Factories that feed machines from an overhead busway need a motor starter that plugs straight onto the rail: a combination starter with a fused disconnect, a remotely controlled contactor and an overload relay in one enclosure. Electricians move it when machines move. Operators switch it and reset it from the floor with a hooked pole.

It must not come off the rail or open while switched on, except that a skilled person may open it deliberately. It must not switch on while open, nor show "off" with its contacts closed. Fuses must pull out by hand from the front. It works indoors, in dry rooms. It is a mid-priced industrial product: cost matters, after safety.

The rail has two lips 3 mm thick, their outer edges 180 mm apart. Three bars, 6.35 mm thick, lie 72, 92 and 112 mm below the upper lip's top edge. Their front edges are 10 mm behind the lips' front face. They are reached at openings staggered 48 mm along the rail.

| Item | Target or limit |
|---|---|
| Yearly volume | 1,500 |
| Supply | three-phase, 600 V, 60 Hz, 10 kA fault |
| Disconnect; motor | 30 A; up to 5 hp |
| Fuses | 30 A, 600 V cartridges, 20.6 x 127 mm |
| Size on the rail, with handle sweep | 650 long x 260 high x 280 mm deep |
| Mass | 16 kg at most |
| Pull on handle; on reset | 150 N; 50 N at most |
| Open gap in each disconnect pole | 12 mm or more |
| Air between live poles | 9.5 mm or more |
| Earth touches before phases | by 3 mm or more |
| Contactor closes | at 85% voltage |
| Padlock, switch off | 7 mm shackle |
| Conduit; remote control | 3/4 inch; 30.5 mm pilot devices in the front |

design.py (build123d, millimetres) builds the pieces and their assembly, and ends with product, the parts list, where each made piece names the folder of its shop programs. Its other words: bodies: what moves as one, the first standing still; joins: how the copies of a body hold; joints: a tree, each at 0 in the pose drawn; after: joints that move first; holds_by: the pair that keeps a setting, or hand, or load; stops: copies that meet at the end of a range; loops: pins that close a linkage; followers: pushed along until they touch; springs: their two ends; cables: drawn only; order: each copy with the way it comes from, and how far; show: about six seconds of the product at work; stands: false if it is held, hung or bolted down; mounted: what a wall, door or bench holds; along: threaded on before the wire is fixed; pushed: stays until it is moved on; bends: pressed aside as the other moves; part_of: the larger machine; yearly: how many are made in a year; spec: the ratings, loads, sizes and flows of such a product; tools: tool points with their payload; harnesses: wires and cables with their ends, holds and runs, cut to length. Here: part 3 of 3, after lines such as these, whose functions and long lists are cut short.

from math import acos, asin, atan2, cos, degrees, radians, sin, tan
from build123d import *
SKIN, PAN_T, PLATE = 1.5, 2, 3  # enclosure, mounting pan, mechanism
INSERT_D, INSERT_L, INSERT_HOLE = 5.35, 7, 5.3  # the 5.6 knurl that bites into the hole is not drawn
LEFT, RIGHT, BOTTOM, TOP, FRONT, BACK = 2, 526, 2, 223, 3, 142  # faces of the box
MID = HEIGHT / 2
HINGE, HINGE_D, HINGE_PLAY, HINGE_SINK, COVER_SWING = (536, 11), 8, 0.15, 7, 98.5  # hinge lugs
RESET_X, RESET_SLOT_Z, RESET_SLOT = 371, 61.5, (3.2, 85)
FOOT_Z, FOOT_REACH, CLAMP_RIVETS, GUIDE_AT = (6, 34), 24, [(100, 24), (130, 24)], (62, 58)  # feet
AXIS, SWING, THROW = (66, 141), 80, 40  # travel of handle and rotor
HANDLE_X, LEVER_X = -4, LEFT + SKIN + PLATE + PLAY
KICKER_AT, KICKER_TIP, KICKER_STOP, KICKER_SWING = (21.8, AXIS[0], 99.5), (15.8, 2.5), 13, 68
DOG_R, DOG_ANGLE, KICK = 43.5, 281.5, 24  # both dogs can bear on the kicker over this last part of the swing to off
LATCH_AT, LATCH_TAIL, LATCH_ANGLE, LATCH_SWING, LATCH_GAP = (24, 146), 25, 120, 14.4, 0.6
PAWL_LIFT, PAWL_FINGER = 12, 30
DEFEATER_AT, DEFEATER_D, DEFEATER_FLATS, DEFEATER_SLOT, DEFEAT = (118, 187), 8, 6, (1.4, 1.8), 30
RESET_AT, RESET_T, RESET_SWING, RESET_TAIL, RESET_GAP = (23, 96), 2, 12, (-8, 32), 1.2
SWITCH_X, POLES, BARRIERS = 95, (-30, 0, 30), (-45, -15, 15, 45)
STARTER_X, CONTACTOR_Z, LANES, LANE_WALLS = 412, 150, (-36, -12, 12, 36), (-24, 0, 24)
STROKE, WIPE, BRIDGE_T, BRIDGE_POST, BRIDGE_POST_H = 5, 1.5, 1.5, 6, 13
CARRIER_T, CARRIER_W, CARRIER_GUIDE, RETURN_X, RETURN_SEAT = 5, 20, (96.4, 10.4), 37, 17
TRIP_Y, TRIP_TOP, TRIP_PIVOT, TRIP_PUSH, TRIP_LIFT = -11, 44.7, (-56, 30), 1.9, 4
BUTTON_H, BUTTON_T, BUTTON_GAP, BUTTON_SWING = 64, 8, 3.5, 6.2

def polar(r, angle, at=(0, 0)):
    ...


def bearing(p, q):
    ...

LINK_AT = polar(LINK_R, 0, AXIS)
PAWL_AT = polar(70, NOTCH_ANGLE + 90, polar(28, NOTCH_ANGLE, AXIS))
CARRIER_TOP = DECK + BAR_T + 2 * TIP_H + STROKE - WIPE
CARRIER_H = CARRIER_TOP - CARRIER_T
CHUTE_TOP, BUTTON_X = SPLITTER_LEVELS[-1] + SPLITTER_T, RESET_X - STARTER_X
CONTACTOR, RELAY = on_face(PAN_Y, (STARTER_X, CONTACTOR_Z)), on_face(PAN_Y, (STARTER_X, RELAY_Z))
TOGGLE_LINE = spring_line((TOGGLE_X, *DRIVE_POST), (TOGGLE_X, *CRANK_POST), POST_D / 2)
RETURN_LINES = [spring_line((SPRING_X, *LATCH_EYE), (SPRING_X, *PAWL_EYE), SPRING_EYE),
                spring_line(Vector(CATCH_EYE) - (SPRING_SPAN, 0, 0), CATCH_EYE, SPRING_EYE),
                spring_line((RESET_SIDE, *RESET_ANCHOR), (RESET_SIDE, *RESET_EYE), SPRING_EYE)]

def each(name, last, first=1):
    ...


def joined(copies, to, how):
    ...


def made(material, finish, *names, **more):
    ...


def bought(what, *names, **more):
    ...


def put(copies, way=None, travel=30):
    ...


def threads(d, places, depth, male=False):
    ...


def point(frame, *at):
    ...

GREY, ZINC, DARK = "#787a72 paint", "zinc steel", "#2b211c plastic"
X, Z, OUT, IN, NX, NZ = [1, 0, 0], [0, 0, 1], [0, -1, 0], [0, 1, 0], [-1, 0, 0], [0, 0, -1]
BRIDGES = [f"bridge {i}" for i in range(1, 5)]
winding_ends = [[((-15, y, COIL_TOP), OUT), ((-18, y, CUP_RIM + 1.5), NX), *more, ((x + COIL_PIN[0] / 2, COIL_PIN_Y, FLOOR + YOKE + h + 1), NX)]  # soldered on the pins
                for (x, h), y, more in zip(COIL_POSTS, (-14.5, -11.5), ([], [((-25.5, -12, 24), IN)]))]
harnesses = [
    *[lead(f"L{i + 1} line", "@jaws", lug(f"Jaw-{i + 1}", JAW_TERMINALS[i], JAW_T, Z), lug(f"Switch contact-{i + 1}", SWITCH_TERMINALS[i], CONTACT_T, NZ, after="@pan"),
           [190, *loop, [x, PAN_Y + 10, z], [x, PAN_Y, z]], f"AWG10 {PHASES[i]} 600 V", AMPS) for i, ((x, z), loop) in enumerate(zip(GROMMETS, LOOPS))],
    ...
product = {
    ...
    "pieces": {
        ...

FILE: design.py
        **made("copper ETP", "silver", "Fixed contact"),
        **made("copper ETP", "tin", "Link"),
        **made("copper ETP", "copper", "Bridge"),
        **made("copper ETP", "copper", "Shading ring", set=True),
        **made("silver contact AgSnO2", "silver", "Contact tip"),  # its weldable back of fine silver is not drawn
        **made("electrical steel M400-50A", "blackened steel", "Core", "Armature"),
        **made("copper winding", "copper", "Coil"),
        **made("spring steel", "blackened steel", "Toggle spring", "Return spring", "Opening spring", "Contact spring"),
        **made("stainless spring steel 301", "stainless steel", "Pawl leaf", flexible=True),
        **bought("pan-head screw M4 x 8 with captive conical lock washer, DIN 6900-5", "Earth screw", "Switch screw", "Fuse screw",
                 material="bolt steel 23MnB4", finish=ZINC, threads=threads(4, [(0, 0, 0)], (0, 0, -7.2), True)),
        **bought("pan-head screw M4 x 10 with captive conical lock washer, DIN 6900-5", "Base screw", "Jaw screw", "Contactor screw", "Relay screw",
                 material="bolt steel 23MnB4", finish=ZINC, threads=threads(4, [(0, 0, 0)], (0, 0, -9.2), True)),
        **bought("pan-head screw M6 x 10 with captive serrated lock washer, DIN 6900-4", "Shelf screw",
                 material="bolt steel 23MnB4", finish=ZINC, threads=threads(6, [(0, 0, 0)], (0, 0, -9.3), True)),
        **bought("weld stud M4 x 8, ISO 13918 PT, steel 4.8, copper plated", "Cover stud",
                 material="mild steel S235", finish="copper plated steel", threads=threads(4, [(0, 0, 2)], (0, 0, 6), True)),
        **bought("ISO4017 M6x20", "Clamp screw"), **bought("ISO4032 M6", "Shelf nut"),
        **bought("ISO7380 M5x10", "Pan screw", finish=ZINC), **bought("ISO7380 M5x20", "Finger screw", finish=ZINC),
        **bought("ISO7045 M5x12", "Top screw"), **bought("ISO7040 M5", "Top nut", "Finger nut"),
        **bought("STUD M4x12", "Insulator stud", "Pan stud"), **bought("ISO10511 M4", "Insulator nut", "Pan nut", "Cover nut"),
        **bought("TAPPING 2.9x9.5", "Cup screw", "Post screw", "Lid screw", "Leaf screw"),
        **bought("TAPPING 3.5x9.5", "Chute screw"), **bought("TAPPING 3.5x13", "Rotor screw", "Hood screw"),
        **bought("RIVET 4x4.5", "Wall rivet"), **bought("RIVET 5x13.7", "Hub rivet"), **bought("RIVET 2.5x2", "Label rivet"),
        **bought("ISO2338 3x20", "Armature pin"), **bought("ISO2338 3x24", "Trip pin"),
        **bought("steatite spacer ring, bore 11, outside 16, 4 long", "Chute spacer", material="steatite", finish="#e6e0d0 plastic"),
        **bought("knurled press-in solder pin 1.3 x 9, tinned brass", "Coil pin", material="brass", finish="tin"),
        **bought("round spacer M5 x 6, bore 5.3, outside 15, steel", "Guide spacer", "Finger spacer", material="mild steel", finish=ZINC),
        **bought("shim ring 8 x 14 x 0.5, steel, DIN 988", "Hinge washer", material="mild steel", finish=ZINC),
        **bought("shim ring 8 x 14 x 1, steel, DIN 988", "Reset washer", material="mild steel", finish=ZINC),
        **bought("large or penny washer M4, 16 x 1.2, zinc steel", "Rotor washer", "Chute washer", material="mild steel", finish=ZINC),
        **bought("large washer ISO7093 M3, 9 x 0.8", "Post washer", material="mild steel", finish=ZINC),
        **bought("knurled brass press-in insert M4 x 7 for thermosets", "Jaw insert", "Switch insert", "Fuse insert", "Contactor insert", "Relay insert",
                 material="brass", finish="brass", threads=threads(4, [(0, 0, 0)], (0, 0, -INSERT_L))),
        **bought("rubber grommet for a 20 mm hole, 20 x 15, 2 mm panel", "Grommet", material="rubber", finish="black rubber", flexible=True),
        **bought("nylon P-clip 9 mm, 10 wide, M5", "Lead clip", material="pa6", finish="black plastic", flexible=True),
        **bought("cartridge fuse class RK5, 12 A 600 V, in the 30 A size 20.6 x 127", "Fuse", material="brass", finish="#b08d57 paint", grams=70),
        **bought("melting-alloy thermal unit, 6.1 A 600 V 2 W", "Thermal unit", material="brass", finish="brass", grams=14),
    },
    "bodies": {
        "frame": ["Box-1"],
        "handle": ["Handle-1", "Hub-1", "Drive plate-1", *each("Hub rivet", 2), "Spring post-1", "Short rivet-1"],
        "bar": ["Interlock bar-1"],
        "rotor": ["Rotor-1", *each("Blade", 3), "Crank-1", "Cover hook-1", "Spring post-2", *each("Rotor washer", 2), *each("Rotor screw", 2)],
        "kicker": ["Kicker-1"], "latch": ["Latch-1"], "pawl": ["Pawl-1"],
        "cover": ["Cover-1", *each("Hinge pin", 2), "Hinge washer-1", "Rating plate-1", "Arrow-1", *each("Label rivet", 4), "Tag-1", "Catch bracket-1", "Reset bracket-1",
                  "Short rivet-3", "Reset washer-1", "Cover stud-1", "Cover nut-1"],
        "defeater": ["Defeater-1", "Catch-1", "Short rivet-2"], "reset": ["Reset lever-1"], "button": ["Reset button-1"], "trip": ["Trip bar-1"],
        "carrier": ["Carrier-1", "Armature-1", "Armature pin-1", *each("Post washer", 4), *each("Post screw", 4)],
        **{name: [f"Bridge-{i + 1}", *each("Contact tip", 11 + 2 * i, 10 + 2 * i)] for i, name in enumerate(BRIDGES)},
    },
    "joins": [
        *joined(["Handle end-1", "Far end-1"], "Box-1", "weld"), *joined(["Catch bracket-1", "Reset bracket-1"], "Cover-1", "weld"),  # spot welds
        *joined(each("Hinge pin", 2), "Cover-1", "stake"), *joined(each("Insulator stud", 4) + each("Pan stud", 3), "Box-1", "press"),
        ["Cover stud-1", "Cover-1", "weld"], ["Tag-1", "Cover-1", "glue"],  # the tag's adhesive tape is not drawn
        *joined([*each("Pivot rivet", 4), "Guide rivet-1"], "Handle end-1", "stake"),
        *joined(each("Wall rivet", 2), "Hanger-1", "stake"), *joined(each("Wall rivet", 6, 5), "Hanger-2", "stake"),
        *joined(each("Hub rivet", 2), "Handle-1", "stake"), *joined(each("Hub rivet", 2), "Drive plate-1", "stake"),
        *joined(each("Short rivet", 5, 4), "Mechanism plate-1", "stake"), *joined(each("Coil pin", 2), "Coil cup-1", "press"),
        ["Short rivet-1", "Handle-1", "stake"], ["Short rivet-2", "Catch-1", "stake"], ["Short rivet-3", "Reset bracket-1", "stake"],
        ["Spring post-1", "Drive plate-1", "stake"], ["Spring post-2", "Crank-1", "stake"], ["Defeater-1", "Catch-1", "stake"],
        *joined(each("Blade", 3), "Rotor-1", "stake"), *joined(each("Shading ring", 2), "Core-1", "stake"), ["Coil-1", "Coil cup-1", "glue"],  # varnish
        *joined(each("Jaw insert", 3), "Jaw insulator-1", "press"), *joined(each("Switch insert", 6), "Switch base-1", "press"),
        *joined(each("Fuse insert", 6), "Fuse base-1", "press"), *joined(each("Contactor insert", 9), "Contactor housing-1", "press"),
        *joined([*each("Relay insert", 11), *each("Trip pin", 2)], "Overload block-1", "press"), ["Armature pin-1", "Carrier-1", "press"],
        *[[f"Fuse clip-{i + 1}", f"Fuse-{i % 3 + 1}", "clamp"] for i in range(6)],
        *[[tip, arm, "weld"] for tip, arm in zip(each("Contact tip", 18), [*each("Fixed contact", 8), "Reset contact-1", *sorted(each("Bridge", 4) * 2), "Trip contact-1"])],
    ],
    "joints": [
        {"name": "handle", "type": "hinge", "on": "frame", "moves": "handle", "at": [LEFT, *AXIS], "axis": NX, "range": [0, SWING]},
        {"name": "bar", "type": "hinge", "on": "handle", "moves": "bar", "at": [HANDLE_X, *LINK_AT], "axis": X},
        # The toggle spring crosses the axis after 55 degrees of the handle going on, 60 coming off, and throws the rotor; coming off, the kicker
        # starts it and forces it on if it sticks. The two joints are listed as if each were set by itself
        {"name": "rotor", "type": "hinge", "on": "frame", "moves": "rotor", "at": [SWITCH_X, *AXIS], "axis": X, "range": [0, THROW], "after": {"handle": SWING}},
        {"name": "kicker", "type": "hinge", "on": "frame", "moves": "kicker", "at": list(KICKER_AT), "axis": Z, "range": [0, KICKER_SWING]},
        {"name": "latch", "type": "hinge", "on": "frame", "moves": "latch", "at": [LEVER_X, *LATCH_AT], "axis": X, "range": [0, LATCH_SWING]},
        {"name": "cover", "type": "hinge", "on": "frame", "moves": "cover", "at": [*HINGE, MID], "axis": Z, "range": [0, COVER_SWING], "after": {"latch": LATCH_SWING},
         "holds_by": "hand"},
        {"name": "pawl", "type": "hinge", "on": "frame", "moves": "pawl", "at": [LEVER_X, *PAWL_AT], "axis": NX, "range": [0, PAWL_LIFT]},
        {"name": "defeater", "type": "hinge", "on": "cover", "moves": "defeater", "at": [DEFEATER_AT[0], 0, DEFEATER_AT[1]], "axis": IN, "range": [0, DEFEAT]},
        {"name": "reset", "type": "hinge", "on": "cover", "moves": "reset", "at": [RESET_X, *RESET_AT], "axis": X, "range": [0, RESET_SWING]},
        {"name": "button", "type": "hinge", "on": "frame", "moves": "button", "at": point(RELAY, BUTTON_X, *TRIP_PIVOT), "axis": NX, "range": [0, BUTTON_SWING],
         "holds_by": "hand"},
        {"name": "trip", "type": "hinge", "on": "frame", "moves": "trip", "at": point(RELAY, 0, *TRIP_PIVOT), "axis": X, "range": [-TRIP_PUSH, TRIP_LIFT]},
        {"name": "contactor", "type": "slide", "on": "frame", "moves": "carrier", "at": point(CONTACTOR, 0, 0, CARRIER_H), "axis": IN, "range": [0, STROKE]},
        *[{"name": name, "type": "slide", "on": "carrier", "moves": name, "at": point(CONTACTOR, x, 0, CARRIER_TOP), "axis": OUT, "range": [0, WIPE]}
          for name, x in zip(BRIDGES, LANES)],
    ],
    "stops": [{"joint": joint, "at": at, "between": pair} for joint, at, *pair in [
        ("handle", 0, "Drive plate-1", "Pivot rivet-4"), ("handle", SWING, "Drive plate-1", "Pivot rivet-4"),
        ("rotor", 0, "Crank-1", "Pan-1"), ("rotor", THROW, "Crank-1", "Pan-1"),
        ("latch", 0, "Latch-1", "Pivot rivet-3"), ("latch", LATCH_SWING, "Latch-1", "Cover-1"),
        ("cover", 0, "Cover-1", "Mechanism plate-1"), ("cover", COVER_SWING, "Cover-1", "Far end-1"),
        ("defeater", 0, "Short rivet-2", "Catch bracket-1"), ("defeater", DEFEAT, "Short rivet-2", "Catch bracket-1"),
        ("reset", 0, "Reset lever-1", "Cover-1"), ("reset", RESET_SWING, "Trip bar-1", "Overload block-1"),
        ("kicker", 0, "Kicker-1", "Short rivet-5"), ("button", 0, "Reset button-1", "Overload block-1"),
        ("contactor", 0, "Carrier-1", "Contactor lid-1"), ("contactor", STROKE, "Armature-1", "Core-1")]],
    "loops": [{"between": ["bar", "frame"], "type": "slot", "at": [HANDLE_X - PLATE / 2, *GUIDE_AT], "axis": X, "along": [0, *polar(1, bearing(GUIDE_AT, LINK_AT))]}],
    "followers": [
        {"joint": "pawl", "between": ["Pawl-1", "Cover-1", "Drive plate-1"], "toward": 1},
        {"joint": "kicker", "between": ["Kicker-1", "Crank-1", "Drive plate-1"], "pushed": True},
        {"joint": "button", "between": ["Reset button-1", "Reset lever-1"], "pushed": True},  # the reset contact lifts it again
        {"joint": "trip", "between": ["Trip bar-1", "Reset button-1"], "pushed": True},  # the pawl leaves lift it again, and farther on a trip
        *[{"joint": name, "between": [f"Contact tip-{10 + 2 * i}", f"Contact tip-{i + 1}"], "toward": -1} for i, name in enumerate(BRIDGES)],
    ],
    "bends": [*[[f"Switch contact-{i + 1}", f"Blade-{i % 3 + 1}"] for i in range(6)], *[[leaf, "Trip bar-1"] for leaf in (*each("Pawl leaf", 3), "Trip contact-1")],
              ["Reset contact-1", "Reset button-1"]],
    "springs": [
        {"copy": "Toggle spring-1", "from": ["handle", list(TOGGLE_LINE[0])], "to": ["rotor", list(TOGGLE_LINE[1])]},
        *[{"copy": f"Return spring-{i + 1}", "from": [a, list(line[0])], "to": [b, list(line[1])]}
          for i, ((a, b), line) in enumerate(zip((("latch", "pawl"), ("cover", "defeater"), ("cover", "reset")), RETURN_LINES))],
        *[{"copy": f"Opening spring-{i + 1}", "from": ["frame", point(CONTACTOR, x, 0, RETURN_SEAT)], "to": ["carrier", point(CONTACTOR, x, 0, CARRIER_H)]}
          for i, x in enumerate((-RETURN_X, RETURN_X))],
        *[{"copy": f"Contact spring-{i + 1}", "from": [BRIDGES[i], point(CONTACTOR, x, 0, CARRIER_TOP + BRIDGE_T)], "to": ["carrier", point(CONTACTOR, x, 0, CARRIER_TOP + BRIDGE_POST_H)]}
          for i, x in enumerate(LANES)],
    ],
    "order": [  # terminal screws and nuts are tightened when their leads go on; the toggle spring is stretched over its posts
        put("Box-1"), put(each("Insulator stud", 4) + each("Pan stud", 3), IN), put("Handle end-1", NX), put("Far end-1", X),
        *[{"group": f"clamp {i}", "steps": [put(bracket), put(f"Clamp hook-{i}", IN), put(f"Clamp screw-{i}", OUT)]}
          for i, bracket in ((1, "Clamp bracket-1"), (2, "Far bracket-1"))],
        put("@clamp 1", NX), put("@clamp 2", X), put("Hanger-1", NX), put("Hanger-2", X), put(each("Wall rivet", 4), NX), put(each("Wall rivet", 8, 5), X),
        put("Shelf screw-1", Z), put("Shelf nut-1", NZ),
        {"group": "mechanism", "steps": [put("Mechanism plate-1"), put("Kicker-1", X), put(each("Short rivet", 5, 4), Z)]}, put("@mechanism", X),
        {"group": "drive", "steps": [put("Drive plate-1"), put("Spring post-1", X)]}, {"put": ["@drive"], "path": [[0, 0, 10], [30, 0, 0]]},
        put(["Latch-1", "Pawl-1"], X), put(each("Pivot rivet", 4), X), put("Return spring-1", X), put("Hub-1", NX),
        {"group": "handle", "steps": [put("Handle-1"), put("Interlock bar-1", NX), put("Short rivet-1", NX)]},
        put("Guide spacer-1", NX), put("@handle", NX, 40), put(each("Hub rivet", 2), X), put("Guide rivet-1", NX),
        put("Finger spacer-1", NZ), put("Earth finger-1", IN), put("Finger screw-1", Z), put("Finger nut-1", NZ),
        {"group": "jaws", "steps": [put("Jaw insulator-1"), put(each("Jaw insert", 3), OUT), put(each("Jaw", 3), OUT, 60), put(each("Jaw screw", 3), OUT)]},
        {"put": ["@jaws"], "path": [[0, -36, 0], [14, 0, 0], [0, -150, 0]]}, put(each("Insulator nut", 4), OUT),
        {"group": "contactor", "steps": [
            put("Contactor housing-1"), put(each("Contactor insert", 9), OUT), put("Core-1", OUT, 80), put(each("Shading ring", 2), OUT, 60),
            {"group": "coil", "steps": [put("Coil cup-1"), put(each("Coil pin", 2), OUT), put("Coil-1", OUT)]},
            put("@coil", OUT, 70), put(each("Cup screw", 2), OUT, 70), put(each("Opening spring", 2), OUT, 60),
            {"group": "contacts", "steps": [put(each("Fixed contact", 8)), put(each("Contact tip", 8), OUT)]}, put("@contacts", OUT),
            put("Link-7", OUT), put([*each("Contactor screw", 5), "Contactor screw-9"], OUT),
            {"group": "carrier", "steps": [
                put("Carrier-1"), put("Armature-1", IN), put("Armature pin-1", Z),
                {"group": "bridges", "steps": [put(each("Bridge", 4)), put(each("Contact tip", 17, 10), IN)]}, put("@bridges", OUT),
                put(each("Contact spring", 4), OUT), put(each("Post washer", 4), OUT), put(each("Post screw", 4), OUT)]},
            put("@carrier", OUT, 60), put("Contactor lid-1", OUT, 40), put(each("Lid screw", 2), OUT)]},
        {"group": "relay", "steps": [
            put("Overload block-1"), put(each("Relay insert", 11), OUT), put(each("Pawl leaf", 3), OUT, 40), put(each("Leaf screw", 3), OUT, 40),
            put("Trip bar-1", OUT, 40),
            {"group": "reset leaf", "steps": [put("Reset contact-1"), put("Contact tip-9", OUT)]}, put("@reset leaf", OUT),
            put("Reset button-1", OUT, 50), put("Trip pin-1", NX), put("Trip pin-2", X),
            {"group": "leaf", "steps": [put("Trip contact-1"), put("Contact tip-18", IN)]}, put("@leaf", OUT),
            put(each("Link", 6, 4), OUT), put(each("Relay screw", 11, 7), OUT)]},
        {"group": "fuse block", "steps": [put("Fuse base-1"), put(each("Fuse insert", 6), OUT), put(each("Fuse clip", 6), OUT, 40), put(each("Fuse screw", 6), OUT, 40)]},
        {"group": "rotor", "steps": [
            put("Rotor-1"), put(each("Blade", 3), [0, *polar(1, 90 - THROW)], 80),
            {"group": "crank", "steps": [put("Crank-1"), put("Spring post-2", NX)]}, put("@crank", NX), put("Cover hook-1", X),
            put("Rotor washer-1", NX), put("Rotor washer-2", X), put("Rotor screw-1", NX), put("Rotor screw-2", X)]},
        {"group": "switch", "steps": [put("Switch base-1"), put(each("Switch insert", 6), OUT), put(each("Switch contact", 6), OUT, 40), put(each("Switch screw", 6), OUT, 40)]},
        {"group": "pan", "steps": [
            put("Pan-1"), put(each("Grommet", 3), OUT), put(["@switch"], OUT), put("@fuse block", OUT), put("@contactor", OUT), put("@relay", OUT, 80),
            put(each("Base screw", 10), OUT, 80), put(each("Earth screw", 3), OUT), put(each("Link", 3), OUT), put(each("Contactor screw", 8, 6), OUT)]},
        {"put": ["@pan"], "path": [[0, 0, -0.5], [0, -14, 0], [8, 0, -1.5], [0, -126, 0]]}, put(each("Pan screw", 2), Z), put(each("Pan nut", 3), OUT),
        put("Lead clip-1", OUT, 100), put(each("Top screw", 2), Z), {"put": each("Top nut", 2), "path": [[0, 0, -10.2], [0, -120, 0]]},
        put("@rotor", OUT, 130),
        {"group": "hood", "steps": [
            put("Arc hood-1"), put(each("Splitter plate", 3), IN), put(each("Chute spacer", 3), IN), put(each("Splitter plate", 6, 4), IN),
            put(each("Chute spacer", 6, 4), IN), put(each("Splitter plate", 9, 7), IN), put(each("Chute washer", 3), IN), put(each("Chute screw", 3), IN)]},
        put("@hood", OUT, 80), put(each("Hood screw", 4), OUT), {"put": ["Toggle spring-1"], "path": [[0, 0, 20], [0, -110, 0]]},
        put(each("Thermal unit", 3), OUT, 70), put(each("Relay screw", 6), OUT, 60), put(each("Fuse", 3), OUT, 90),
        {"group": "cover", "steps": [
            put("Cover-1"), put(["Catch bracket-1", "Reset bracket-1", "Cover stud-1"], IN), put(["Rating plate-1", "Arrow-1", "Tag-1"], OUT), put(each("Label rivet", 4), OUT),
            {"put": ["Short rivet-2"], "path": [[0, -10, 0], [30, 0, 0]]}, put("Catch-1", IN), put("Defeater-1", OUT),
            put("Reset lever-1", IN, 50), put("Reset washer-1", NX), put("Short rivet-3", NX),
            put(each("Return spring", 3, 2), IN), put("Cover nut-1", IN)]},
        put("@cover", OUT, 50), put("Hinge washer-1", IN), put("Hinge pin-1", Z), put("Hinge pin-2", NZ),
    ],
    "show": [
        {"move": {"reset": RESET_SWING}, "seconds": 0.5}, {"move": {"reset": 0}, "seconds": 0.3},
        {"move": {"handle": SWING}, "seconds": 1}, {"move": {"rotor": THROW}, "seconds": 0.1},
        {"move": {"defeater": DEFEAT, "latch": LATCH_SWING}, "seconds": 0.5}, {"move": {"cover": COVER_SWING}, "seconds": 1.3},
        {"move": {"contactor": STROKE}, "seconds": 0.4}, {"move": {"contactor": 0}, "seconds": 0.4},
        {"move": {"handle": KICK}, "seconds": 0.8}, {"move": {"handle": 0, "rotor": 0}, "seconds": 0.3},
    ],
    "harnesses": harnesses,
    "cables": [{"d": 0.3, "finish": "copper", "through": [["frame", point(CONTACTOR, *at), way] for at, way in end]} for end in winding_ends],
    "spec": {"volts": 600, "amps": 30, "hz": 60, "ka": 10, "watts_lost": 30, "ip": 20,  # once on its busway, with a conduit in the hole
             "mates": [["Fuse clip-1", "holder class H 30 A 600 V"], ["Jaw-1", "busway bar 6.35"], ["Hanger-1", "busway rail lip 3"], ["Clamp hook-1", "busway rail lip 3"],
                       ["Cover-1", "30.5 mm pilot device knockout"], ["Handle-1", "padlock shackle 7"]],
             # With both clamps slackened, the pull swings the box 20 degrees about the upper lip; it is then lifted off
             "swap": {"pull": OUT, "grip": "Box-1", "release": "Clamp screw-1", "live": False, "tools": True},
             "grease": "synthetic contact grease, NLGI 2, on blades, rotor seats, hub, spring posts, kicker and dogs",
             "loads": [{"joint": "handle", "newtons": 150}, {"joint": "reset", "newtons": 50}],
             "work": [{"drive": "reset", "by": "hand", "out": "trip", "travel": 1.5}]},
    "stands": False,
    "mounted": each("Hanger", 2),  # the clamps grip the lower rail lip as well
    "part_of": "plug-in busway",
}
